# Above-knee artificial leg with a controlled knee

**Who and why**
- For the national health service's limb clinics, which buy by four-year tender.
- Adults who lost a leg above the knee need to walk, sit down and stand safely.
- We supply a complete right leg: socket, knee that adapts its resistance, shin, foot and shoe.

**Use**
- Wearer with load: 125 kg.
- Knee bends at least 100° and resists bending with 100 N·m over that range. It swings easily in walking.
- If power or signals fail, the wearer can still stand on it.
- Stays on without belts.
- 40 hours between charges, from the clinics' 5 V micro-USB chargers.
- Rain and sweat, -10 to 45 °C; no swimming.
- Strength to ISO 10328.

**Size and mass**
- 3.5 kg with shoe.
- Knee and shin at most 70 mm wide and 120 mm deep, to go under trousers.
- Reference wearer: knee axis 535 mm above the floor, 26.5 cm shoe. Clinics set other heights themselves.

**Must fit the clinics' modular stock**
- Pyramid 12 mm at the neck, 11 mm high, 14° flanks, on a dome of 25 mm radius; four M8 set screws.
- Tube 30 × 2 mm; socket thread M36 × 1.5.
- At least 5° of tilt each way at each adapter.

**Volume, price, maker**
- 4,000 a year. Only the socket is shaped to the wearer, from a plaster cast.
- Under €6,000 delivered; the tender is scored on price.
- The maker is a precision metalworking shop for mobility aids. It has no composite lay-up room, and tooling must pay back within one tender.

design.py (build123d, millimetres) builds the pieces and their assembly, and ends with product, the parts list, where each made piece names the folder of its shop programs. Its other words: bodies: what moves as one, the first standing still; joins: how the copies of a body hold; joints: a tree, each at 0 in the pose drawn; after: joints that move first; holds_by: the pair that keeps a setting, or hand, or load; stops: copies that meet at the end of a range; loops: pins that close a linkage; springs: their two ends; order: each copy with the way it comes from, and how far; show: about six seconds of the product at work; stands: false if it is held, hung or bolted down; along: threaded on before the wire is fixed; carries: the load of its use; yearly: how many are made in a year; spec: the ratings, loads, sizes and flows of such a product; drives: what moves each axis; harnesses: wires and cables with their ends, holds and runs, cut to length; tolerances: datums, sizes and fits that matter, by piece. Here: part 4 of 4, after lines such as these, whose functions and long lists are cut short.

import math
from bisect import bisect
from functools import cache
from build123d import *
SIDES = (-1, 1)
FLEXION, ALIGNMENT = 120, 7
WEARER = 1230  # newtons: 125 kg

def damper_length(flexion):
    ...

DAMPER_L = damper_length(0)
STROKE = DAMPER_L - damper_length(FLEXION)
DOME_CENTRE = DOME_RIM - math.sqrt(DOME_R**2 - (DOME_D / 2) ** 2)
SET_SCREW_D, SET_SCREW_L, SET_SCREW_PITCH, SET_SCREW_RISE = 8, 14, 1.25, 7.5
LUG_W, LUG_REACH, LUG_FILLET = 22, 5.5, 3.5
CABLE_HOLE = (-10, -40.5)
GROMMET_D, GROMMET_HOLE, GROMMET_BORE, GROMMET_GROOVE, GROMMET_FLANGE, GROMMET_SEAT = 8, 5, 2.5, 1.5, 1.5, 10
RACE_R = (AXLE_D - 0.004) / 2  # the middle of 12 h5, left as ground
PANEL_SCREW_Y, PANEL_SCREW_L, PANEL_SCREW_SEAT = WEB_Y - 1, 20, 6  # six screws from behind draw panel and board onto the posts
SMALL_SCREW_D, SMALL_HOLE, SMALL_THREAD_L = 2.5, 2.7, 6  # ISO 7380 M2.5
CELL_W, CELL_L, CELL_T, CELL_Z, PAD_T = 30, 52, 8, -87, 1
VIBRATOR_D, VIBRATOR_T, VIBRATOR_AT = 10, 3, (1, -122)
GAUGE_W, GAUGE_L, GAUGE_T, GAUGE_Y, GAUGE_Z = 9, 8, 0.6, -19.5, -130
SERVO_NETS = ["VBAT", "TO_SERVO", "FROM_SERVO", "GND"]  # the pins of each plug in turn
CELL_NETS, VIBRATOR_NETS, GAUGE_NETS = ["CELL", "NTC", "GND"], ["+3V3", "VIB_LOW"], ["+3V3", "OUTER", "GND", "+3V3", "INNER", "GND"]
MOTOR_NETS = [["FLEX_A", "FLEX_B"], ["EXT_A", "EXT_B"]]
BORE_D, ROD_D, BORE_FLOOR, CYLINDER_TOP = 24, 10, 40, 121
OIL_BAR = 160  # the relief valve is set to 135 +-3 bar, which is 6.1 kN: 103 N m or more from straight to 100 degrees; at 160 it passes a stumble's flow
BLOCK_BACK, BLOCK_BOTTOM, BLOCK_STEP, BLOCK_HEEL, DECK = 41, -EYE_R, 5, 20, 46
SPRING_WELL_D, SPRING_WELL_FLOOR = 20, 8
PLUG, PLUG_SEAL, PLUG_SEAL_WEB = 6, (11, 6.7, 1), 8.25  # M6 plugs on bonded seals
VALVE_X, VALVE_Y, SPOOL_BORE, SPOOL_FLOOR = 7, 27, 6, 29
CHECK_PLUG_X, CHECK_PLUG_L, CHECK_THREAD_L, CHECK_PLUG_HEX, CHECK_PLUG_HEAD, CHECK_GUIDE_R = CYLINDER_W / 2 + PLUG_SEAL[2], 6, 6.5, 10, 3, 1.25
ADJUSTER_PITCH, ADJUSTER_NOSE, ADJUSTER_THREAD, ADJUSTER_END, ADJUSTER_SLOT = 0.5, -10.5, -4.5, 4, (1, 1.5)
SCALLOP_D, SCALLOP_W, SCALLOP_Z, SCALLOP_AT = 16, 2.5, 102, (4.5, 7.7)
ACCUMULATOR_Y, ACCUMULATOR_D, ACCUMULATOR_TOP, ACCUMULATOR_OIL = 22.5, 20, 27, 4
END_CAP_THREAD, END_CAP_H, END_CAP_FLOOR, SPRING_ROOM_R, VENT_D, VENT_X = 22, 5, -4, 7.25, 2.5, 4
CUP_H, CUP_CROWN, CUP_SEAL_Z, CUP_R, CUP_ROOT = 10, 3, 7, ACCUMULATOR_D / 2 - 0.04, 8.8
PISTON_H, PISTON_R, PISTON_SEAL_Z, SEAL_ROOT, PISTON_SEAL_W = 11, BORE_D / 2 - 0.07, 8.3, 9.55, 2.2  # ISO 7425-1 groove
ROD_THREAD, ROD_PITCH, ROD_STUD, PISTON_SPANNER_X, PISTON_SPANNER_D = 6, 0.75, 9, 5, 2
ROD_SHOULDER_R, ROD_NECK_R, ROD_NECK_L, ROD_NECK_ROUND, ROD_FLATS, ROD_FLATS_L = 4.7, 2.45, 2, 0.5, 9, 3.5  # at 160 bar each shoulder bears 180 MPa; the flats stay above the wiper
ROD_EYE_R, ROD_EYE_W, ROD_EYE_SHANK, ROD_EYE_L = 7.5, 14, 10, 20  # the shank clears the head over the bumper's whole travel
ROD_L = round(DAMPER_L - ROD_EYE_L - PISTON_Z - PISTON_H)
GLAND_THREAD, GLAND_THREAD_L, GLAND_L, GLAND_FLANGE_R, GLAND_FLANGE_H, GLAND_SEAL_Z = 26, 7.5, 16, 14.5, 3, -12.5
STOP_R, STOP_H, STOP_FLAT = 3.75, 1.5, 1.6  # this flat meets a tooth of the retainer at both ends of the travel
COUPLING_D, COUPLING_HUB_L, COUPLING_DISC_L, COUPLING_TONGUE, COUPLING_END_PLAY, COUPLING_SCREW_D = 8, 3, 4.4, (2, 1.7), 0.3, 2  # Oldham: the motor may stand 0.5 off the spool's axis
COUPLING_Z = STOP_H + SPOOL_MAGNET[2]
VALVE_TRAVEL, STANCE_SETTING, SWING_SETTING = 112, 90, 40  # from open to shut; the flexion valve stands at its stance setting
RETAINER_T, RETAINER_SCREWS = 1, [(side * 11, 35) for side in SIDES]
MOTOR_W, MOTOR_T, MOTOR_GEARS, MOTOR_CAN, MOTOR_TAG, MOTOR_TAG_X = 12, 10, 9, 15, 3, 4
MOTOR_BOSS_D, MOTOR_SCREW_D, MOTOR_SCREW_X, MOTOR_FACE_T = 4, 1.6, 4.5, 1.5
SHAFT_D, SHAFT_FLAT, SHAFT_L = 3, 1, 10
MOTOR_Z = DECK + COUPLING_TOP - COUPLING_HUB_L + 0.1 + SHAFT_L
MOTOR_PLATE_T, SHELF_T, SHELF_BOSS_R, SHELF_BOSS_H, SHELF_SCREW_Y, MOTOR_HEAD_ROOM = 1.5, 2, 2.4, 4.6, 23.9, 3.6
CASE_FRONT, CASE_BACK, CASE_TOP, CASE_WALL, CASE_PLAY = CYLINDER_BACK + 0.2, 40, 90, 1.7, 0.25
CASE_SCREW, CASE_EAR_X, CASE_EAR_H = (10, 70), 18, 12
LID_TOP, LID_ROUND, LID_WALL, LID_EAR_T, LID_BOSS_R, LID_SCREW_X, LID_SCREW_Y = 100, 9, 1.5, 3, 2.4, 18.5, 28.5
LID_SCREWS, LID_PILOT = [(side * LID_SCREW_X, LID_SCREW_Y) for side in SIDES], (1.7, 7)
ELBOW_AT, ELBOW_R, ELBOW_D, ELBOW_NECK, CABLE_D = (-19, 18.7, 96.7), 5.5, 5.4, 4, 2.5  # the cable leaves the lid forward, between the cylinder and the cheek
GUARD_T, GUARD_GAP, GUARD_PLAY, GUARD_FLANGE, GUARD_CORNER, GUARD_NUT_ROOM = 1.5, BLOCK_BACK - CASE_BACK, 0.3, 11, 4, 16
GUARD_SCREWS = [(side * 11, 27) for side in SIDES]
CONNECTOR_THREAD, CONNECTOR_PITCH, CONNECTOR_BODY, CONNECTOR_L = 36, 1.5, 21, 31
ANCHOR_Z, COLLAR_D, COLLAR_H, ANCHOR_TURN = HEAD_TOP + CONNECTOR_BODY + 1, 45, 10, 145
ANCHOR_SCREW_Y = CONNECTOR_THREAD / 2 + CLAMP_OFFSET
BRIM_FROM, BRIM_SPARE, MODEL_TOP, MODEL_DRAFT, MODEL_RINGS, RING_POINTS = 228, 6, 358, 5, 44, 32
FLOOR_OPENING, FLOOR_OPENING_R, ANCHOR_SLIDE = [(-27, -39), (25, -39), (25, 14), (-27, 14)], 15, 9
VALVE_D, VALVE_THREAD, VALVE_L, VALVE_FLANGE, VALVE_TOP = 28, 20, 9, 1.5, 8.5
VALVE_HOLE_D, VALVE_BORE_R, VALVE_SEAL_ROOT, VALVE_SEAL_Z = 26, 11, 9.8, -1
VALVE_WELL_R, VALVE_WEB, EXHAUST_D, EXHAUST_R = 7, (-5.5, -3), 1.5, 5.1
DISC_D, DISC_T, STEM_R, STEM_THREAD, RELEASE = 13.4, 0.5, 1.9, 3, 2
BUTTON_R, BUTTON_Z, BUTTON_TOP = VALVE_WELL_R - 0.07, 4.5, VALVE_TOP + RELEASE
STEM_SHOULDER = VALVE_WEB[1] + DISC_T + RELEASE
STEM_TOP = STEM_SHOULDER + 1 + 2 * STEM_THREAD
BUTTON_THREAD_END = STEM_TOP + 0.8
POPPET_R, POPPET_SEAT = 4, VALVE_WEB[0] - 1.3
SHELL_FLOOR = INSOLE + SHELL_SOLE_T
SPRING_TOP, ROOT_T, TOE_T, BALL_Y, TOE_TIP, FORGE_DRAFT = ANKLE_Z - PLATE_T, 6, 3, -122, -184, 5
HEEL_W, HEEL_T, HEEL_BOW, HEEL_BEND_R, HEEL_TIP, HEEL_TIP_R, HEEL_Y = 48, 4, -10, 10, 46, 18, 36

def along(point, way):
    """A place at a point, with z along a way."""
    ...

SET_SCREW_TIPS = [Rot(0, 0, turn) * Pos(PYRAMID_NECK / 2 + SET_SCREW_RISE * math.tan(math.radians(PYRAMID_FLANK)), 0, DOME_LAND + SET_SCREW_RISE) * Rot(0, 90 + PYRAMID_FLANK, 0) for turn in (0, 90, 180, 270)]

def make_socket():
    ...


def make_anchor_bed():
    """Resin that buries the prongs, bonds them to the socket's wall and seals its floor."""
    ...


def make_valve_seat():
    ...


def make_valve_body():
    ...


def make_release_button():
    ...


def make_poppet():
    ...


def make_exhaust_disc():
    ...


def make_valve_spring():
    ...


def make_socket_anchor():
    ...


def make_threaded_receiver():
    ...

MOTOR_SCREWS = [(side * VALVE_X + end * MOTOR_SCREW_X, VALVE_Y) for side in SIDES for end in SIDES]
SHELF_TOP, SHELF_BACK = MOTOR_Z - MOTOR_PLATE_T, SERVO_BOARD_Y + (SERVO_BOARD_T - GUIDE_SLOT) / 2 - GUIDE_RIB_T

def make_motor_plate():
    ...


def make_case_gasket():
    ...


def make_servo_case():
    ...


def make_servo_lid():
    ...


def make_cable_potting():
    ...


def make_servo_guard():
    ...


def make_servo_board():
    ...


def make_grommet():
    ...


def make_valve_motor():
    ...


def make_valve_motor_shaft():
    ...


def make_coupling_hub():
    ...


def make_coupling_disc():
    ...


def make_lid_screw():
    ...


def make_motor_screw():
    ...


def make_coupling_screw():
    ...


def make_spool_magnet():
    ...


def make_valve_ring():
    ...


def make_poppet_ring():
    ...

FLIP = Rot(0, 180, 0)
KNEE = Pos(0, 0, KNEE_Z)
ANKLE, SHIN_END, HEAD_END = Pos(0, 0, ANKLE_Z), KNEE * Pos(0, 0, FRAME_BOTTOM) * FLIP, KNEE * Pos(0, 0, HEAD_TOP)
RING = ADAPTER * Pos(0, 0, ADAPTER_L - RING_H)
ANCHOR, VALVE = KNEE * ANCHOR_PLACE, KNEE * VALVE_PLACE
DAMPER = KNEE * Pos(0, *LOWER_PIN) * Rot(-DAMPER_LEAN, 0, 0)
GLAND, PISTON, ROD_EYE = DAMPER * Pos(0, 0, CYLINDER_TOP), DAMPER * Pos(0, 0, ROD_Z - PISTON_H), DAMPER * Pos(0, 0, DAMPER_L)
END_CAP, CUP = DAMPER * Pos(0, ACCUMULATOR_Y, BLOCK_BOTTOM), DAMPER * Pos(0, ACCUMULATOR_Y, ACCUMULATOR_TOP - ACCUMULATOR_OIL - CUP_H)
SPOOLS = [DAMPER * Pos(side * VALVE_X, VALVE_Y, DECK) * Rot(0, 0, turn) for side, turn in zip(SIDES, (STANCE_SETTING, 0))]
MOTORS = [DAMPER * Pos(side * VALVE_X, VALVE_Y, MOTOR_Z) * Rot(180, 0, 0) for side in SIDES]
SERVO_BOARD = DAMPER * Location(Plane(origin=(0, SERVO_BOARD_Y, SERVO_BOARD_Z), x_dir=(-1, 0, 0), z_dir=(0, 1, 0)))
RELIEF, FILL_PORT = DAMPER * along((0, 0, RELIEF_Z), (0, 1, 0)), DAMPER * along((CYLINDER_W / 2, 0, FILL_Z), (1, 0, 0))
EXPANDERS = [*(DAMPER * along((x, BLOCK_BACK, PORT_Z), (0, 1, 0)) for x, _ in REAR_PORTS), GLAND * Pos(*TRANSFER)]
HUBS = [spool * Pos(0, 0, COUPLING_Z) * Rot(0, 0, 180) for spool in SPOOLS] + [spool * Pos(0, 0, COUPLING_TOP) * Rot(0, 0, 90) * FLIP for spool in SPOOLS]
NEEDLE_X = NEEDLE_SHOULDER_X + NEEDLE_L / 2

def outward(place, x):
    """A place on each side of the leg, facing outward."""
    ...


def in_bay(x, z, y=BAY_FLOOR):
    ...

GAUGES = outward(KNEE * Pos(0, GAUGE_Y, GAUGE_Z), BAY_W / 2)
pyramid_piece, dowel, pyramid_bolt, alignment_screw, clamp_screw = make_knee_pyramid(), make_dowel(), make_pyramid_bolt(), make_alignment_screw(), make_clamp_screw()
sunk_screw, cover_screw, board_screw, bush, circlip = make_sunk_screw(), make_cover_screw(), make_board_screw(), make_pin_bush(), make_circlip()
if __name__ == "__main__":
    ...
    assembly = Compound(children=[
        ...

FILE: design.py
        *[DAMPER * Pos(x, y, DECK + RETAINER_T) * board_screw for x, y in RETAINER_SCREWS],  # Board screw
        *[place * Pos(0, 0, STOP_H) * make_spool_magnet() for place in SPOOLS],  # Spool magnet
        *[place * make_coupling_hub() for place in HUBS],  # Coupling hub
        *[place * along((0, -COUPLING_D / 2, COUPLING_HUB_L / 2), (0, -1, 0)) * make_coupling_screw() for place in HUBS],  # Coupling screw
        *[place * Pos(0, 0, COUPLING_Z + COUPLING_HUB_L) * make_coupling_disc() for place in SPOOLS],  # Coupling disc
        *[place * Pos(0, 0, MOTOR_Z - DECK) * Rot(0, 0, 90) * Rot(180, 0, 0) * make_valve_motor_shaft() for place in SPOOLS],  # Valve motor shaft
        *[place * make_valve_motor() for place in MOTORS],  # Valve motor
        DAMPER * Pos(0, 0, MOTOR_Z - MOTOR_PLATE_T) * make_motor_plate(),  # Motor plate-1
        *[DAMPER * Pos(x, y, MOTOR_Z - MOTOR_PLATE_T) * FLIP * make_motor_screw() for x, y in MOTOR_SCREWS],  # Motor screw
        DAMPER * Pos(0, SHELF_SCREW_Y, SHELF_TOP - SHELF_BOSS_H) * FLIP * board_screw,  # Board screw-3
        DAMPER * make_servo_case(),  # Servo case-1
        *[DAMPER * Pos(0, 0, z) * make_case_gasket() for z in (DECK, CASE_TOP)],  # Case gasket
        *[place * cover_screw for place in outward(DAMPER * Pos(0, *CASE_SCREW), CASE_EAR_X)],  # Cover screw
        SERVO_BOARD * make_servo_board(),  # Servo board-1
        DAMPER * make_servo_lid(),  # Servo lid-1
        DAMPER * make_cable_potting(),  # Cable potting-1
        *[DAMPER * Pos(x, y, CASE_TOP + LID_EAR_T) * make_lid_screw() for x, y in LID_SCREWS],  # Lid screw
        DAMPER * make_servo_guard(),  # Servo guard-1
        *[DAMPER * along((x, BLOCK_BACK + GUARD_T, z), (0, 1, 0)) * cover_screw for x, z in GUARD_SCREWS],  # Cover screw
        in_bay(*CABLE_HOLE) * make_grommet(),  # Grommet-1
        HEAD_END * make_threaded_receiver(),  # Threaded receiver-1
        ANCHOR * make_socket_anchor(),  # Socket anchor-1
        ANCHOR * along((LUG_W / 2, ANCHOR_SCREW_Y, COLLAR_H / 2), (1, 0, 0)) * clamp_screw,  # Clamp screw-2
        KNEE * make_anchor_bed(),  # Anchor bed-1
        KNEE * make_socket(),  # Socket-1
        VALVE * make_valve_seat(),  # Valve seat-1
        VALVE * make_valve_body(),  # Valve body-1
        VALVE * Pos(0, 0, VALVE_SEAL_Z) * make_valve_ring(),  # Valve ring-1
        VALVE * Pos(0, 0, VALVE_WEB[1]) * make_exhaust_disc(),  # Exhaust disc-1
        VALVE * Pos(0, 0, VALVE_WEB[1] + DISC_T) * make_valve_spring(),  # Valve spring-1
        VALVE * make_release_button(),  # Release button-1
        VALVE * make_poppet(),  # Poppet-1
        VALVE * Pos(0, 0, (POPPET_SEAT + VALVE_WEB[0]) / 2) * make_poppet_ring(),  # Poppet ring-1
    ])


def at(place, x=0, y=0, z=0):
    return [round(v, 4) for v in (place * Pos(x, y, z)).position]


def way(place, x=0, y=0, z=1):
    return [round(v, 6) for v in (place * Pos(x, y, z)).position - place.position]


def copies(name, first, last):
    return [f"{name}-{k}" for k in range(first, last + 1)]


def made(name, material, finish, **more):
    return {name: {"folder": name.lower().replace(" ", "_"), "material": material, "finish": finish, **more}}


def bought(name, sold_as, material, finish, grams, **more):
    return {name: {"bought": sold_as, "material": material, "finish": finish, "grams": grams, **more}}


def thread(male, d, pitch, z0, z1, y=0, x=0):
    return {"male": male, "d": d, "pitch": pitch, "from": [x, y, z0], "to": [x, y, z1]}


def put(names, source=None, travel=30, **more):
    return {"put": [names] if isinstance(names, str) else names, **({"from": source, "travel": travel} if source else {}), **more}


def both_sides(name, first=1, travel=20):
    return [put(f"{name}-{first + k}", [side, 0, 0], travel) for k, side in enumerate(SIDES)]


ALLOY, STAINLESS, ACETAL, WIRE = "aluminium 7075-T6", "stainless steel 420", "acetal (POM)", "spring steel"
PYRAMID_STEEL = "stainless steel 17-4PH"  # condition H900, 44 HRC
SHOE, GEARMOTOR = "sneaker with three hook-and-loop straps, right, 26.5 cm", "micro metal gear motor N20, 3 V, 200 rpm"
NEEDLES, BONDED_SEAL = "sealed drawn cup needle bearing HK1214-2RS, 12 x 16 x 14, greased", "bonded seal M6, 6.7 x 11 x 1, NBR, 400 bar"
GLIDE_SEAL = "double-acting piston seal 24 x 19.1 x 2.2, polyurethane slide ring on an NBR ring, 250 bar"
ABOVE, BELOW, AHEAD, BEHIND = [0, 0, 1], [0, 0, -1], [0, -1, 0], [0, 1, 0]
DAMPER_UP, DAMPER_DOWN, VALVE_OUTSIDE, VALVE_INSIDE = way(DAMPER), way(DAMPER, z=-1), way(VALVE), way(VALVE, z=-1)

# name, place, the bodies below and above, the body of the receiver, and the pyramid
ALIGNMENTS = [("ankle", ANKLE, "foot", "pylon", "pylon", "Foot pyramid-1"), ("shin", SHIN_END, "adapter", "shin", "adapter", "Knee pyramid-1"),
              ("socket", HEAD_END, "head", "connector", "connector", "Knee pyramid-2")]
BACKED_OUT = 4 * 360
VALVES = ((1, "flexion"), (2, "extension"))
VALVE_RANGES = {"flexion": [-STANCE_SETTING, VALVE_TRAVEL - STANCE_SETTING], "extension": [0, VALVE_TRAVEL]}
ALIGNED = {f"{name} alignment.{axis}": 0 for name, *_ in ALIGNMENTS for axis in ("tilt", "lean", "turn")}  # locked in use


def alignment_joints(k):
    """The two tilts of one adapter, and the four set screws that lock them."""
    name, place, lower, upper, holder, gripped = ALIGNMENTS[k]
    screws = [{"name": f"{name} screw {n + 1}", "type": "screw", "on": holder, "moves": f"{name} screw {n + 1}", "at": at(place * tip), "axis": way(place * tip), "pitch": SET_SCREW_PITCH, "range": [0, BACKED_OUT]}
              for n, tip in enumerate(SET_SCREW_TIPS)]
    # It turns and lifts off only while the screws are out: tightened, they square it on the flanks and draw it down
    return [{"name": f"{name} alignment", "type": "ball", "on": lower, "moves": upper, "at": at(place, z=DOME_CENTRE), "axis": ABOVE,
             "range": {"tilt": [-ALIGNMENT, ALIGNMENT], "lean": [-ALIGNMENT, ALIGNMENT], "turn": [-ALIGNMENT, ALIGNMENT]},
             "after": {joint["name"]: BACKED_OUT for joint in screws}, "lifts_off": True, "holds_by": [f"Alignment screw-{4 * k + 1}", gripped]}, *screws]


def tighten(k):
    return [put(f"Alignment screw-{4 * k + n + 1}", way(ALIGNMENTS[k][1] * tip), SET_SCREW_L) for n, tip in enumerate(SET_SCREW_TIPS)]


def fit_hub(k):
    return [put(f"Coupling hub-{k}", way(HUBS[k - 1]), 80), put(f"Coupling screw-{k}", way(HUBS[k - 1], 0, -1, 0))]


def wires(nets, start, end, size, colours, amps=0.01, first=1, jacket="silicone"):
    return [[net, f"{start}.{first + k}", f"{end}.{k + 1}", f"{size} {colour} {jacket}", amps] for k, (net, colour) in enumerate(zip(nets, colours.split()))]


def motor_leads(k):
    x, tags = SIDES[k] * VALVE_X, MOTOR_Z + MOTOR_GEARS + MOTOR_CAN + MOTOR_TAG
    return {"name": f"Motor leads {k + 1}", "after": "Servo board-1",
            "ends": {"plug": {"board": "Servo board-1", "ref": f"J{k + 2}", "keyed": "each lead reaches only its own socket"},
                     "tags": {"on": f"Valve motor-{k + 1}", "by": "solder", "at": at(DAMPER, x, VALVE_Y + 0.9, tags - 0.5), "out": way(DAMPER, 0, 0.8, 0.6), "row": [1, 0, 0], "pitch": 2 * MOTOR_TAG_X}},
            "runs": [["plug", 18, "tags"]], "wires": wires(MOTOR_NETS[k], "plug", "tags", "AWG30", "red black", 0.15)}


product = {
    "name": "Transfemoral prosthetic leg with a damped knee",
    "yearly": 4000,  # knees, adapters and feet are catalogue goods; only the socket is shaped for each wearer
    "pieces": {
        **made("Socket", "PETG", "#e9a688 gloss plastic"),
        **made("Valve seat", "PVC", "black plastic", threads=[thread(False, VALVE_THREAD, 1, -3.5, -VALVE_L)]),
        **made("Valve body", ACETAL, "black plastic", threads=[thread(True, VALVE_THREAD, 1, -4.8, -VALVE_L)]),
        **made("Release button", ACETAL, "#e4e2d4 plastic", threads=[thread(False, STEM_THREAD, 0.5, STEM_SHOULDER, BUTTON_THREAD_END)]),
        **made("Poppet", ACETAL, "white plastic", threads=[thread(True, STEM_THREAD, 0.5, STEM_SHOULDER + 1, STEM_TOP)]),
        **made("Exhaust disc", "silicone", "black rubber"),
        **made("Valve spring", "stainless steel 304", "stainless steel"),
        **made("Socket anchor", "stainless steel 420", "stainless steel", threads=[thread(False, CONNECTOR_THREAD, CONNECTOR_PITCH, 0, COLLAR_H - 1)]),
        **made("Threaded receiver", STAINLESS, "#17171a metal", threads=[thread(True, CONNECTOR_THREAD, CONNECTOR_PITCH, CONNECTOR_BODY + 2.5, CONNECTOR_L)]),
        **made("Knee pyramid", PYRAMID_STEEL, "#66666a metal"),
        **made("Knee head", ALLOY, "#17171a anodised"),
        **made("Knee axle", STAINLESS, "stainless steel"),
        **made("Axle cap", ALLOY, "anodised aluminium"),
        **made("Thrust washer", "PTFE", "white plastic"),
        **made("Hub plug", "rubber NBR", "black rubber"),
        **made("Bumper", "TPU", "black plastic"),  # 95 Shore A
        **made("Frame", ALLOY, "anodised aluminium"),
        **made("Front panel", "PC-ABS", "#232c6e gloss plastic"),
        **made("Badge", "ABS", "#f0f4f6 plastic"),
        **made("Charging cap", "silicone", "#171f55 rubber"),
        **made("Panel gasket", "foam", "black foam"),
        **made("Cylinder", ALLOY, "#4a4a4c anodised", threads=[thread(False, GLAND_THREAD, 1, CYLINDER_TOP, CYLINDER_TOP - GLAND_THREAD_L - 2),
                                                                           thread(False, END_CAP_THREAD, 1, BLOCK_BOTTOM, BLOCK_BOTTOM + END_CAP_H + 1.5, ACCUMULATOR_Y)]),
        **made("Gland", ALLOY, "aluminium", threads=[thread(True, GLAND_THREAD, 1, -2, -GLAND_THREAD_L - 1)]),
        **made("Rod guide", "phosphor bronze", "bronze"),
        **made("Piston", ALLOY, "aluminium", threads=[thread(False, ROD_THREAD, ROD_PITCH, PISTON_H, 0)]),
        **made("Piston rod", "alloy steel 42CrMo4", "chrome", threads=[thread(True, ROD_THREAD, ROD_PITCH, -ROD_NECK_L, -ROD_STUD), thread(True, ROD_THREAD, ROD_PITCH, ROD_L + ROD_NECK_L, ROD_L + ROD_STUD)]),
        **made("Rod eye", ALLOY, "#17171a anodised", threads=[thread(False, ROD_THREAD, ROD_PITCH, -ROD_EYE_L, ROD_STUD + 2 - ROD_EYE_L)]),
        **made("Upper pin", STAINLESS, "stainless steel"),
        **made("Lower pin", STAINLESS, "stainless steel"),
        **made("Accumulator piston", ALLOY, "aluminium"),
        **made("Accumulator spring", "stainless steel 304", "stainless steel"),
        **made("End cap", ALLOY, "aluminium", threads=[thread(True, END_CAP_THREAD, 1, 0, END_CAP_H)]),
        **made("Check spring", WIRE, "steel"),
        **made("Check plug", "stainless steel 303", "stainless steel", threads=[thread(True, PLUG, 1, -1.5, -CHECK_PLUG_L)]),
        **made("Relief spring", WIRE, "steel"),
        **made("Relief adjuster", "stainless steel 303", "stainless steel", threads=[thread(True, PLUG, ADJUSTER_PITCH, ADJUSTER_END, ADJUSTER_THREAD)]),
        **made("Extension spring", WIRE, "steel"),
        **made("Valve spool", "stainless steel 316", "chrome"),  # not magnetic, so that it leaves its magnet's field alone
        **made("Spool retainer", "phosphor bronze", "bronze"),
        **made("Motor plate", "stainless steel 304", "stainless steel"),
        **made("Case gasket", "foam", "black foam"),
        **made("Servo case", "PA6-GF30", "black plastic"),
        **made("Servo lid", "PA6-GF30", "black plastic"),
        **made("Servo board", "FR4", "green"),
        **made("Main board", "FR4", "green"),
        **made("Servo guard", "aluminium 5052-H32", "anodised aluminium"),
        **made("Cell pad", "foam", "black foam"),
        **made("Tube adapter", STAINLESS, "stainless steel"),
        **made("Clamp ring", ALLOY, "anodised aluminium"),
        **made("Pylon", ALLOY, "#17171a anodised"),
        **made("Ankle receiver", STAINLESS, "#d8d8d4 metal"),
        **made("Foot pyramid", PYRAMID_STEEL, "stainless steel"),
        **made("Toe spring", "alloy steel 42CrMo4", "black paint"),
        **made("Heel spring", "alloy steel 42CrMo4", "black paint"),
        **made("Foot shell", "foam", "#d9a080 foam"),
        **bought("Shoe outsole", SHOE, "rubber", "#1c2238 rubber", 100),
        **bought("Shoe midsole", SHOE, "foam", "#ddd6c8 foam", 90),
        **bought("Shoe upper", SHOE, "fabric", "#1d2740 fabric", 52),

        **bought("Shoe collar", SHOE, "fabric", "#e8e4dc fabric", 8),
        **bought("Shoe overlay", SHOE, "leather", "#e2dacd leather", 50),
        **bought("Shoe tongue", SHOE, "fabric", "#8d8b96 fabric", 12),
        **bought("Shoe top strap", SHOE, "leather", "#f2eee6 leather", 12),
        **bought("Shoe middle strap", SHOE, "leather", "#f2eee6 leather", 8),
        **bought("Shoe low strap", SHOE, "leather", "#f2eee6 leather", 8),
        **bought("Needle cup", NEEDLES, "case-hardened sheet steel", "bright steel", 3.3),
        **bought("Needle cage", NEEDLES, "bearing steel 100Cr6", "bright steel", 2.1),
        **bought("Needle seal", NEEDLES, "rubber NBR", "black rubber", 0.15),
        **bought("Piston seal", GLIDE_SEAL, "TPU", "blue plastic", 0.2),
        **bought("Piston seal ring", GLIDE_SEAL, "rubber NBR", "black rubber", 0.2),
        **bought("Seal washer", BONDED_SEAL, "stainless steel", "stainless steel", 0.33),
        **bought("Seal lip", BONDED_SEAL, "rubber NBR", "black rubber", 0.02),
        **bought("Expander plug", "ball-type expander sealing plug 5 x 5.5, stainless, 450 bar", "stainless steel", "stainless steel", 0.7),
        **bought("Coupling hub", "Oldham coupling hub, 8 across, bore 3", "aluminium", "aluminium", 0.4,
                 threads=[{"male": False, "d": COUPLING_SCREW_D, "pitch": 0.4, "from": [0, -COUPLING_D / 2, COUPLING_HUB_L / 2], "to": [0, -SHAFT_FLAT, COUPLING_HUB_L / 2]}]),
        **bought("Coupling disc", "Oldham coupling disc, 8 across, free of backlash", ACETAL, "black plastic", 0.24),
        **bought("Spool magnet", "neodymium ring magnet 8 x 3 x 2.5, magnetised across its diameter", "neodymium", "nickel", 0.8),
        **bought("Knee magnet", "neodymium ring magnet 14.9 x 12.5 x 13, magnetised across its diameter", "neodymium", "nickel", 5),
        **bought("Panel screw", "sealing button head screw M2.5 x 20, A4, with a captive silicone ring under its head", "stainless steel", "stainless steel", 0.8,
                 threads=[thread(True, SMALL_SCREW_D, 0.45, 0, -PANEL_SCREW_L)]),
        **bought("Anchor bed", "two-part acrylic casting resin for sockets, pigmented, filled with glass fibre and microballoons", "acrylic resin", "#e9a688 gloss plastic", 115),
        **bought("Cable potting", "two-part flexible polyurethane potting compound for cable entries", "polyurethane resin", "black rubber", 0.1),
        **bought("Pin bush", "flanged composite bush 8 x 10 x 7.5, flange 15", "mild steel strip with sintered bronze and PTFE lining", "tin-plated steel", 2.3),
        **bought("Circlip", "shaft circlip DIN 471 8 x 0.8, groove 7.6 x 0.9", "spring steel", "blackened spring steel", 0.24, flexible=True),
        **bought("Rod seal", "hydraulic rod seal 10 x 16 x 4, polyurethane u-cup, 400 bar", "polyurethane 93 shore a", "blue", 0.5),
        **bought("Wiper", "press-in rod wiper seal 10 x 16 x 3", "rubber NBR", "black rubber", 0.7),
        **bought("Guide ring", "split piston guide ring 24 x 21 x 4", "PTFE", "brown plastic", 1, flexible=True),
        **bought("Valve motor", GEARMOTOR, "steel", "zinc steel", 8.5, threads=[thread(False, MOTOR_SCREW_D, 0.35, 0, -MOTOR_FACE_T, x=side * MOTOR_SCREW_X) for side in SIDES]),
        **bought("Valve motor shaft", GEARMOTOR, "steel", "steel", 1.5),
        **bought("Cell", "lithium pouch cell 803050, 3.7 V, 1.2 Ah, with protection board and thermistor", "cell in aluminium foil", "aluminium", 24),
        **bought("Grommet", "rubber grommet for a 5 mm hole, 5 x 2.5, 1.5 mm panel", "rubber", "black rubber", 0.18, flexible=True),
        **bought("Vibrator", "coin vibration motor 10 x 3, 3 V, 70 mA", "steel", "steel", 1),
        **bought("Strain gauge", "foil strain gauge, half bridge 1000 ohm, matched to aluminium, with leads and cover coat", "polyimide", "#c8862a plastic", 0.1),
        # Every machine screw but the two clamp screws, and the threads of rod, gland and end cap, are set in medium thread lock.
        "Alignment screw": {"bought": "ISO4026 M8x14"},  # 15 N m; at large tilts, 12 or 16 long
        "Pyramid bolt with thread lock": {"bought": "ISO4762 M8x25"},  # class 12.9; 35 N m
        "Foot bolt": {"bought": "ISO4762 M6x16"},  # class 12.9; 11 N m
        "Clamp screw": {"bought": "ISO4762 M5x20"},  # class 12.9; 7 N m at the tube, 10 at the anchor
        "Sunk screw": {"bought": "ISO10642 M4x10"},
        "Cover screw": {"bought": "ISO7380 M3x6"},
        "Board screw": {"bought": "ISO7380 M2.5x6"},  # A4, so that the magnets' fields stay true
        "Motor screw": {"bought": "ISO4762 M1.6x3"},
        "Lid screw": {"bought": "TAPPING 2.2x9.5"},
        "Fill screw": {"bought": "ISO7380 M6x6"},
        "Lock nut": {"bought": "ISO4035 M6x0.5"},  # 3 N m
        "Coupling screw": {"bought": "ISO4026 M2x3"},
        "Dowel": {"bought": "ISO2338 3x8"},
        "Panel insert": {"bought": "INSERT M2.5x4"},
        "Valve ball": {"bought": "BALL 4"},
        "Gland ring": {"bought": "ORING 21.5x1.5"},  # all rings in oil are nitrile
        "Accumulator ring": {"bought": "ORING 17x1.5"},
        "Valve ring": {"bought": "ORING 19x1.5"},
        "Spool ring": {"bought": "ORING 4.2x1"},
        "Adjuster ring": {"bought": "ORING 3.3x1"},
        "Poppet ring": {"bought": "ORING 3.6x1.5"},
    },
    # The valve balls lift about 1, the exhaust disc's rim lifts, and the needle cages and damper pins turn; each is listed with what it sits in
    "bodies": {
        "foot": ["Shoe outsole-1", "Shoe midsole-1", "Shoe upper-1", "Shoe overlay-1", "Shoe collar-1", "Shoe tongue-1", "Shoe top strap-1", "Shoe middle strap-1", "Shoe low strap-1",
                 "Foot shell-1", "Toe spring-1", "Heel spring-1", "Foot pyramid-1", *copies("Foot bolt", 1, 2)],
        "pylon": ["Ankle receiver-1", "Pylon-1"],
        "adapter": ["Tube adapter-1", "Clamp ring-1", "Clamp screw-1"],
        "shin": ["Frame-1", "Knee pyramid-1", "Dowel-1", "Pyramid bolt with thread lock-1", "Front panel-1", "Panel gasket-1", "Badge-1", "Charging cap-1", *copies("Panel insert", 1, 6), "Cover screw-1", "Cell pad-1", "Cell-1",
                 "Main board-1", *copies("Panel screw", 1, 6), *copies("Strain gauge", 1, 2), "Vibrator-1", "Bumper-1", "Knee axle-1", *copies("Axle cap", 1, 2), *copies("Sunk screw", 1, 2),
                 *copies("Needle cage", 1, 2), "Lower pin-1", *copies("Circlip", 1, 2), "Grommet-1"],
        "head": ["Knee head-1", *copies("Needle cup", 1, 2), *copies("Needle seal", 1, 4), *copies("Thrust washer", 1, 2), "Knee magnet-1", "Hub plug-1", "Knee pyramid-2", "Dowel-2",
                 "Pyramid bolt with thread lock-2", "Upper pin-1", *copies("Circlip", 3, 4)],
        "cylinder": ["Cylinder-1", *copies("Pin bush", 1, 2), *copies("Expander plug", 1, 3), *copies("Valve ball", 1, 3), *copies("Check spring", 1, 2), *copies("Check plug", 1, 2),
                     "Relief spring-1", "Relief adjuster-1", "Adjuster ring-1", "Lock nut-1", "Fill screw-1", *copies("Seal washer", 1, 3), *copies("Seal lip", 1, 3), "Extension spring-1", "Accumulator spring-1", "End cap-1",
                     "Gland-1", "Gland ring-1", "Rod guide-1", "Rod seal-1", "Wiper-1", "Spool retainer-1", *copies("Board screw", 1, 3), *copies("Valve motor", 1, 2), "Motor plate-1",
                     *copies("Motor screw", 1, 4), "Servo case-1", *copies("Case gasket", 1, 2), *copies("Cover screw", 2, 5), "Servo board-1", "Servo lid-1", "Cable potting-1", *copies("Lid screw", 1, 2), "Servo guard-1"],
        "rod": ["Piston rod-1", "Piston-1", "Piston seal-1", "Piston seal ring-1", "Guide ring-1", "Rod eye-1", *copies("Pin bush", 3, 4)],
        "accumulator": ["Accumulator piston-1", "Accumulator ring-1"],
        **{f"{name} spool": [f"Valve spool-{k}", f"Spool ring-{k}", f"Spool magnet-{k}", f"Coupling disc-{k}", f"Valve motor shaft-{k}",
                             *(f"{piece}-{n}" for piece in ("Coupling hub", "Coupling screw") for n in (k, k + 2))] for k, name in VALVES},
        "connector": ["Threaded receiver-1"],
        "socket": ["Socket-1", "Socket anchor-1", "Clamp screw-2", "Anchor bed-1",
                   "Valve seat-1", "Valve body-1", "Valve ring-1", "Exhaust disc-1", "Valve spring-1"],
        "button": ["Release button-1", "Poppet-1", "Poppet ring-1"],
        **{f"{name} screw {n + 1}": [f"Alignment screw-{4 * k + n + 1}"] for k, (name, *_) in enumerate(ALIGNMENTS) for n in range(4)},
    },
    "joins": [
        ["Pylon-1", "Ankle receiver-1", "glue"], ["Clamp ring-1", "Tube adapter-1", "clamp"], *[[gauge, "Frame-1", "glue"] for gauge in copies("Strain gauge", 1, 2)],
        ["Dowel-1", "Frame-1", "press"], ["Dowel-2", "Knee head-1", "press"],  # m6 in H7: tapped in, and shut in by the pyramid
        ["Knee axle-1", "Frame-1", "press"], *[[cup, "Knee head-1", "press"] for cup in copies("Needle cup", 1, 2)], ["Knee magnet-1", "Knee head-1", "glue"], ["Hub plug-1", "Knee head-1", "glue"],
        *[[name, "Frame-1", "glue"] for name in ("Vibrator-1", "Cell pad-1", "Panel gasket-1")], ["Grommet-1", "Frame-1", "snap"],
        ["Cell-1", "Cell pad-1", "glue"],  # the pad is double-sided foam tape, from which a spent cell is peeled
        ["Badge-1", "Front panel-1", "glue"], ["Charging cap-1", "Front panel-1", "snap"],
        *[[f"Pin bush-{k}", eye, "press"] for k, eye in ((1, "Cylinder-1"), (2, "Cylinder-1"), (3, "Rod eye-1"), (4, "Rod eye-1"))],  # sold oversize for an H7 bore, drawn at its size
        ["Rod guide-1", "Gland-1", "press"], ["Wiper-1", "Gland-1", "press"], *[[plug, "Cylinder-1", "press"] for plug in copies("Expander plug", 1, 3)],
        *[[f"Spool magnet-{k}", f"Valve spool-{k}", "glue"] for k in (1, 2)], *[[gasket, "Servo case-1", "glue"] for gasket in copies("Case gasket", 1, 2)], ["Cable potting-1", "Servo lid-1", "glue"],
        ["Socket anchor-1", "Anchor bed-1", "glue"], ["Anchor bed-1", "Socket-1", "glue"], ["Valve seat-1", "Socket-1", "glue"],  # of the anchor only the prongs, so that its collar can close
        *[[insert, "Front panel-1", "press"] for insert in copies("Panel insert", 1, 6)],  # knurled, and melted in
    ],
    "joints": [
        *alignment_joints(0),
        {"name": "toe-out", "type": "hinge", "on": "pylon", "moves": "adapter", "at": at(RING), "axis": ABOVE, "holds_by": ["Tube adapter-1", "Pylon-1"]},  # with the clamp slack the tube also pulls out
        *alignment_joints(1),
        {"name": "knee", "type": "hinge", "on": "shin", "moves": "head", "at": at(KNEE), "axis": [-1, 0, 0], "range": [0, FLEXION], "holds_by": "load"},
        *alignment_joints(2),
        {"name": "socket turn", "type": "screw", "on": "connector", "moves": "socket", "at": at(ANCHOR), "axis": ABOVE, "pitch": CONNECTOR_PITCH, "range": [-180, 180],
         "holds_by": ["Socket anchor-1", "Threaded receiver-1"]},  # set within one turn, with the clamp slack; turned on, it unscrews
        {"name": "damper pivot", "type": "hinge", "on": "shin", "moves": "cylinder", "at": at(DAMPER), "axis": [-1, 0, 0]},
        {"name": "piston", "type": "slide", "on": "cylinder", "moves": "rod", "at": at(GLAND), "axis": DAMPER_DOWN, "range": [-3, STROKE + 4]},
        {"name": "accumulator", "type": "slide", "on": "cylinder", "moves": "accumulator", "at": at(CUP), "axis": DAMPER_DOWN, "range": [-ACCUMULATOR_OIL, STROKE * (ROD_D / ACCUMULATOR_D) ** 2], "holds_by": "load"},
        *[{"name": f"{name} valve", "type": "hinge", "on": "cylinder", "moves": f"{name} spool", "at": at(SPOOLS[k - 1]), "axis": DAMPER_UP, "range": VALVE_RANGES[name]} for k, name in VALVES],
        {"name": "air release", "type": "slide", "on": "socket", "moves": "button", "at": at(VALVE), "axis": VALVE_INSIDE, "range": [0, RELEASE]},
    ],
    "loops": [{"between": ["rod", "head"], "at": at(ROD_EYE), "axis": [1, 0, 0]}],
    "stops": [{"joint": "knee", "at": 0, "between": ["Knee head-1", "Bumper-1"]}, {"joint": "knee", "at": FLEXION, "between": ["Knee head-1", "Frame-1"]},
              {"joint": "air release", "at": 0, "between": ["Poppet ring-1", "Valve body-1"]}, {"joint": "air release", "at": RELEASE, "between": ["Release button-1", "Exhaust disc-1"]},
              {"joint": "accumulator", "at": -ACCUMULATOR_OIL, "between": ["Accumulator piston-1", "Cylinder-1"]},
              *[{"joint": f"{name} valve", "at": end, "between": [f"Valve spool-{k}", "Spool retainer-1"]} for k, name in VALVES for end in VALVE_RANGES[name]]],
    "springs": [
        {"copy": "Extension spring-1", "from": ["cylinder", at(DAMPER, z=SPRING_WELL_FLOOR)], "to": ["rod", at(PISTON)]},
        {"copy": "Accumulator spring-1", "from": ["cylinder", at(END_CAP, z=END_CAP_FLOOR)], "to": ["accumulator", at(CUP, z=CUP_H - CUP_CROWN)]},
        {"copy": "Valve spring-1", "from": ["socket", at(VALVE, z=VALVE_WEB[1] + DISC_T)], "to": ["button", at(VALVE, z=BUTTON_Z)]},
    ],
    # The wearer moves the knee; the motors only set its two valves.
    "drives": [{"joint": f"{name} valve", "by": [f"Valve motor-{k}", f"Valve motor shaft-{k}"], "rated": 0.015, "peak": 0.06, "speed": 1200} for k, name in VALVES],
    # VBUS, 5 V 0.3 A, comes from the micro-USB socket and feeds only the charger. VBAT, 3.7 V 0.7 A, comes from the protected cell by the cell lead,
    # with its thermistor, through a 1.1 A resettable fuse, and goes on by the servo cable. The main board makes 3.3 V, 0.25 A at most, the servo board 2.5 V, 20 mA.
    # Valve motors: a DRV8837 each on the servo board, by the motor leads. Spool angles: two 3-axis Hall sensors there, which that board's own controller reads.
    # Safe state: when VBAT or the main board's messages stop for 20 ms, it turns the flexion valve to the stance setting from its supercapacitor (1 J; the move takes 0.05).
    # Knee angle: a 3-axis Hall sensor on the main board's finger. Strain gauges: ADS1220, by the gauge leads. Vibrator and beeper: a MOSFET each.
    "harnesses": [
        motor_leads(0),
        motor_leads(1),
        {"name": "Servo cable", "after": "Main board-1",  # its sleeve is bedded in silicone in the grommet, and drawn tight into the lid's spout and potted in the well behind it
         "ends": {"main": {"board": "Main board-1", "ref": "J1", "fitted_in_place": True}, "servo": {"board": "Servo board-1", "ref": "J1"}},
         "holds": {"web": {"by": "Grommet-1", "at": at(in_bay(*CABLE_HOLE), z=-GROMMET_GROOVE / 2), "along": BEHIND},
                   "lid": {"by": "Servo lid-1", "at": at(DAMPER * Pos(*ELBOW_AT), y=-ELBOW_NECK / 2), "along": way(RELIEF), "after": "Servo lid-1"}},
         "runs": [["main", 34, at(KNEE, CABLE_HOLE[0], -25, -35), at(KNEE, CABLE_HOLE[0], -18, CABLE_HOLE[1] + 0.5), "web"],
                  {"via": ["web", 90, at(KNEE, -14, -3, -43), at(KNEE, -19.5, -1, -58), at(KNEE, -20, 0, -82), at(KNEE, -20, 8, -90), at(KNEE, -19, 19, -83), "lid"], "cover": "sleeve"},
                  ["lid", 33, at(DAMPER, -17.4, 22.6, 96.7), at(DAMPER, -13, 24.2, 96.7), at(DAMPER, -4, 24.5, 96.7), at(DAMPER, 0, 30, 97), "servo"]],
         "wires": wires(SERVO_NETS, "main", "servo", "AWG30", "red yellow green black", 0.3)},
        {"name": "Cell lead", "after": "Main board-1",
         "ends": {"plug": {"board": "Main board-1", "ref": "J3"},
                  "cell": {"on": "Cell-1", "by": "lead", "at": at(in_bay(-4, CELL_Z - CELL_L / 2), z=PAD_T + CELL_T / 2), "out": BELOW, "row": [1, 0, 0], "pitch": 1.5}},
         "runs": [["cell", 43, at(KNEE, -9, -20, -136), at(KNEE, -10, -24, -141), "plug"]], "wires": wires(CELL_NETS, "plug", "cell", "AWG26", "red white black", 0.6)},
        {"name": "Vibrator lead", "after": "Main board-1",
         "ends": {"plug": {"board": "Main board-1", "ref": "J4"},
                  "motor": {"on": "Vibrator-1", "by": "lead", "at": at(in_bay(*VIBRATOR_AT), 0, -VIBRATOR_D / 2, VIBRATOR_T / 2), "out": BELOW, "row": [1, 0, 0], "pitch": 1.5}},
         "runs": [["motor", 31, at(KNEE, 0, -16, -136), at(KNEE, -2, -22, -142), "plug"]], "wires": wires(VIBRATOR_NETS, "plug", "motor", "AWG30", "red blue", 0.08)},
        {"name": "Gauge leads", "after": "Main board-1",
         "ends": {"plug": {"board": "Main board-1", "ref": "J5"},
                  **{name: {"on": f"Strain gauge-{k + 1}", "by": "lead", "at": at(GAUGES[k], z=-2 * GAUGE_T), "out": [-0.6 * side, 0, -0.8], "row": BEHIND, "pitch": 2}
                     for k, (name, side) in enumerate(zip(("outer", "inner"), SIDES))}},
         "runs": [["outer", 50, at(KNEE, -6, -15, -142), at(KNEE, 5, -18, -144), at(KNEE, 7, -26, -142), "plug"], ["inner", 26, at(KNEE, 10, -21, -139), at(KNEE, 8, -26, -141), "plug"]],
         "wires": wires(GAUGE_NETS[:3], "plug", "outer", "AWG32", "red white black", jacket="PTFE") + wires(GAUGE_NETS[3:], "plug", "inner", "AWG32", "red green black", first=4, jacket="PTFE")},
    ],
    "order": [
        {"group": "gland", "steps": [put("Gland-1"), put("Rod seal-1", DAMPER_DOWN), put("Rod guide-1", DAMPER_DOWN), put("Wiper-1", DAMPER_UP), put("Gland ring-1", DAMPER_DOWN)]},
        {"group": "piston", "steps": [put("Piston-1"), put(["Piston seal ring-1", "Piston seal-1"], DAMPER_UP), put("Guide ring-1", DAMPER_DOWN)]},
        {"group": "rod eye", "steps": [put("Rod eye-1"), *both_sides("Pin bush", 3)]},
        # The eye is tightened against the rod's flats, the gland goes on over a fitting sleeve, and the piston is tightened against the eye; 7 N m each.
        {"group": "rod", "steps": [put("Piston rod-1"), put("@rod eye", DAMPER_UP), put("@gland", DAMPER_DOWN, 45), put("@piston", DAMPER_DOWN)]},
        {"group": "adjuster", "steps": [put("Relief adjuster-1"), put("Adjuster ring-1", way(RELIEF, z=-1))]},
        {"group": "accumulator", "steps": [put("Accumulator piston-1"), put("Accumulator ring-1", DAMPER_UP)]},
        *[{"group": f"spool {k}", "steps": [put(f"Valve spool-{k}"), put(f"Spool ring-{k}", DAMPER_DOWN)]} for k in (1, 2)],
        {"group": "motors", "steps": [put("Motor plate-1"), *[put([f"Valve motor-{k}", f"Valve motor shaft-{k}"], DAMPER_UP) for k in (1, 2)], put(copies("Motor screw", 1, 4), DAMPER_DOWN),
                                      *fit_hub(3), *fit_hub(4)]},
        {"group": "servo", "steps": [put("Servo case-1"), put("@motors", DAMPER_UP, 45), put("Board screw-3", DAMPER_DOWN), put("Case gasket-1", DAMPER_DOWN), put("Case gasket-2", DAMPER_UP),
                                     put("Servo board-1", DAMPER_UP, 50)]},
        {"group": "damper", "steps": [
            put("Cylinder-1"), *both_sides("Pin bush"), *[put(f"Expander plug-{k + 1}", way(place), 10) for k, place in enumerate(EXPANDERS)],
            *both_sides("Valve ball"), *both_sides("Check spring"), *[put([f"Seal washer-{k}", f"Seal lip-{k}"], [side, 0, 0]) for k, side in zip((1, 2), SIDES)], *both_sides("Check plug"),
            put("@spool 1", DAMPER_UP, 90), put("@spool 2", DAMPER_UP, 90), put("Spool retainer-1", DAMPER_UP, 80), put(copies("Board screw", 1, 2), DAMPER_UP, 80),
            put("@accumulator", DAMPER_DOWN, 45), put("Extension spring-1", DAMPER_UP, 115), put("@rod", DAMPER_UP, 40),
            put("Valve ball-3", way(RELIEF), 35), put("Relief spring-1", way(RELIEF), 35), put("@adjuster", way(RELIEF)), put("Lock nut-1", way(RELIEF)),
            # Only the filling port is open now. With both valves open and the rod at its fitted length, 37 cm3 of oil go in under vacuum, until the accumulator
            # piston, still without its spring, meets a depth gauge. The port is closed at no pressure, and the spring then charges it. The oil is no piece
            put(["Seal washer-3", "Seal lip-3"], way(FILL_PORT)), put("Fill screw-1", way(FILL_PORT)),
            put("Accumulator spring-1", DAMPER_DOWN, 45), put("End cap-1", DAMPER_DOWN),  # the relief valve is now set on a press, and locked
            put(copies("Spool magnet", 1, 2), DAMPER_UP, 80), *fit_hub(1), *fit_hub(2), put(copies("Coupling disc", 1, 2), DAMPER_UP, 80),
            put("@servo", path=[way(DAMPER, z=12), way(DAMPER, y=40, z=0)]), *both_sides("Cover screw", 2)]},
        {"group": "head", "steps": [put("Knee head-1"), put("Dowel-2", ABOVE), put("Knee pyramid-2", ABOVE), put("Pyramid bolt with thread lock-2", BELOW, 60), put("Knee magnet-1", [1, 0, 0], 40), put("Hub plug-1", BELOW),
                                    *[put([f"Needle cup-{k}", f"Needle cage-{k}", *copies("Needle seal", 2 * k - 1, 2 * k)], [side, 0, 0]) for k, side in zip((1, 2), SIDES)], *both_sides("Thrust washer")]},
        {"group": "panel", "steps": [put("Front panel-1"), put(copies("Panel insert", 1, 6), BEHIND), put("Badge-1", AHEAD), put("Charging cap-1", AHEAD)]},
        {"group": "tube adapter", "steps": [put("Tube adapter-1"), put("Clamp ring-1", BELOW)]},
        {"group": "knee", "steps": [
            put("Frame-1"), *[put(f"Strain gauge-{k + 1}", path=[way(place, z=-2), [0, -40, 0]]) for k, place in enumerate(GAUGES)],
            put("Dowel-1", BELOW), put("Knee pyramid-1", BELOW), put("Pyramid bolt with thread lock-1", path=[[0, 0, 30], [0, 60, 0]]),
            put(["Vibrator-1", "Cell pad-1"], AHEAD), put("Bumper-1", ABOVE), put("Cover screw-1", ABOVE), put("Grommet-1", BEHIND, 60),
            put("@head", ABOVE, 40), put("Knee axle-1", [1, 0, 0], 60), *both_sides("Axle cap"), *both_sides("Sunk screw"),
            put("Cell-1", AHEAD), put("Main board-1", AHEAD), put("Panel gasket-1", AHEAD), put("@panel", AHEAD, 40), put(copies("Panel screw", 1, 6), BEHIND, 80),
            put("@damper", BEHIND, 70), put(["Lower pin-1", "Upper pin-1"], [1, 0, 0], 60), *both_sides("Circlip"), *both_sides("Circlip", 3),  # the pins go in with waterproof grease
            put("Servo lid-1", path=[way(DAMPER, y=1.5, z=7), way(DAMPER, y=30, z=0)]), put(copies("Lid screw", 1, 2), DAMPER_UP, 12), put("Cable potting-1", in_place="poured"),
            put("Servo guard-1", way(RELIEF)), put(copies("Cover screw", 4, 5), way(RELIEF)), put("@tube adapter", BELOW), *tighten(1)]},
        {"group": "poppet", "steps": [put("Poppet-1"), put("Poppet ring-1", VALVE_OUTSIDE)]},
        {"group": "air valve", "steps": [put("Valve body-1"), put("Valve ring-1", VALVE_INSIDE), put("Exhaust disc-1", VALVE_OUTSIDE), put("Valve spring-1", VALVE_OUTSIDE),
                                         put("@poppet", VALVE_INSIDE), put("Release button-1", VALVE_OUTSIDE)]},
        {"group": "socket", "steps": [
            put("Socket-1"), put("Socket anchor-1", path=[[0, -ANCHOR_SLIDE, 0], [0, 0, MODEL_TOP - ANCHOR_Z]]), put("Anchor bed-1", in_place="poured"),  # in the alignment jig
            put("Threaded receiver-1", BELOW), put("Clamp screw-2", way(ANCHOR, 1, 0, 0)), put("Valve seat-1", VALVE_OUTSIDE), put("@air valve", VALVE_OUTSIDE)]},
        put("Toe spring-1"), put("Foot pyramid-1", ABOVE), put("Heel spring-1", BELOW, 50), put(copies("Foot bolt", 1, 2), BELOW, 60),
        put("Foot shell-1", BELOW, 90),  # shell and shoe go on toe first and are stretched over the heel
        put("Ankle receiver-1", ABOVE), *tighten(0), put("Pylon-1", ABOVE), put("@knee", ABOVE, 45), put("Clamp screw-1", way(RING, 1, 0, 0)), put("@socket", ABOVE), *tighten(2),
        put(["Shoe outsole-1", "Shoe midsole-1", "Shoe upper-1", "Shoe overlay-1", "Shoe collar-1", "Shoe tongue-1", "Shoe top strap-1", "Shoe middle strap-1", "Shoe low strap-1"], BELOW, 130),
    ],
    "show": [{"move": {**ALIGNED, "knee": knee, "flexion valve": flexion, "extension valve": extension, "accumulator": (DAMPER_L - damper_length(knee)) * (ROD_D / ACCUMULATOR_D) ** 2}, "seconds": seconds}
             for knee, flexion, extension, seconds in ((15, 0, 0, 0.5), (0, -STANCE_SETTING, 0, 0.5), (65, SWING_SETTING - STANCE_SETTING, 0, 0.8), (0, 0, SWING_SETTING, 0.8), (100, 0, 0, 1.9), (0, 0, 0, 1.5))],
    "tolerances": {
        "Knee axle": {"features": [{"at": [RACE_R, 0, NEEDLE_X], "size": "js5", "ra": 0.2}]},
        "Knee head": {"features": [{"at": [side * NEEDLE_X, 0, 0], "size": "JS6"} for side in SIDES]},
    },
    "carries": [{"on": ["Socket-1"], "newtons": WEARER}],
    "stands": False,  # it is worn
    "spec": {
        "grams": 3500,
        "volts": 3.7, "watts": 0.1, "run_hours": 40, "celsius": [-10, 45],
        "loads": [{"in": "Cylinder-1", "bar": OIL_BAR}, {"joint": "knee", "newton_metres": 100},
                  {"on": "Toe spring-1", "newtons": WEARER, "way": ABOVE, "at": [0, BALL_Y, SHELL_FLOOR]},  # 150 N m at the ankle
                  {"on": "Heel spring-1", "newtons": WEARER, "way": ABOVE, "at": [0, HEEL_Y, SHELL_FLOOR]}],
        "flows": [{"of": "oil", "bar": OIL_BAR, "in": at(DAMPER, z=BORE_FLOOR + 10), "out": at(CUP, z=CUP_H + ACCUMULATOR_OIL / 2),
                   "open": {"flexion valve": -STANCE_SETTING}, "shut": {"flexion valve": VALVE_TRAVEL - STANCE_SETTING}},
                  {"of": "oil", "bar": OIL_BAR, "in": at(DAMPER, y=-ROD_D, z=SCALLOP_Z + 1), "out": at(CUP, z=CUP_H + ACCUMULATOR_OIL / 2),
                   "open": {"extension valve": 0}, "shut": {"extension valve": VALVE_TRAVEL}}],
    },
}
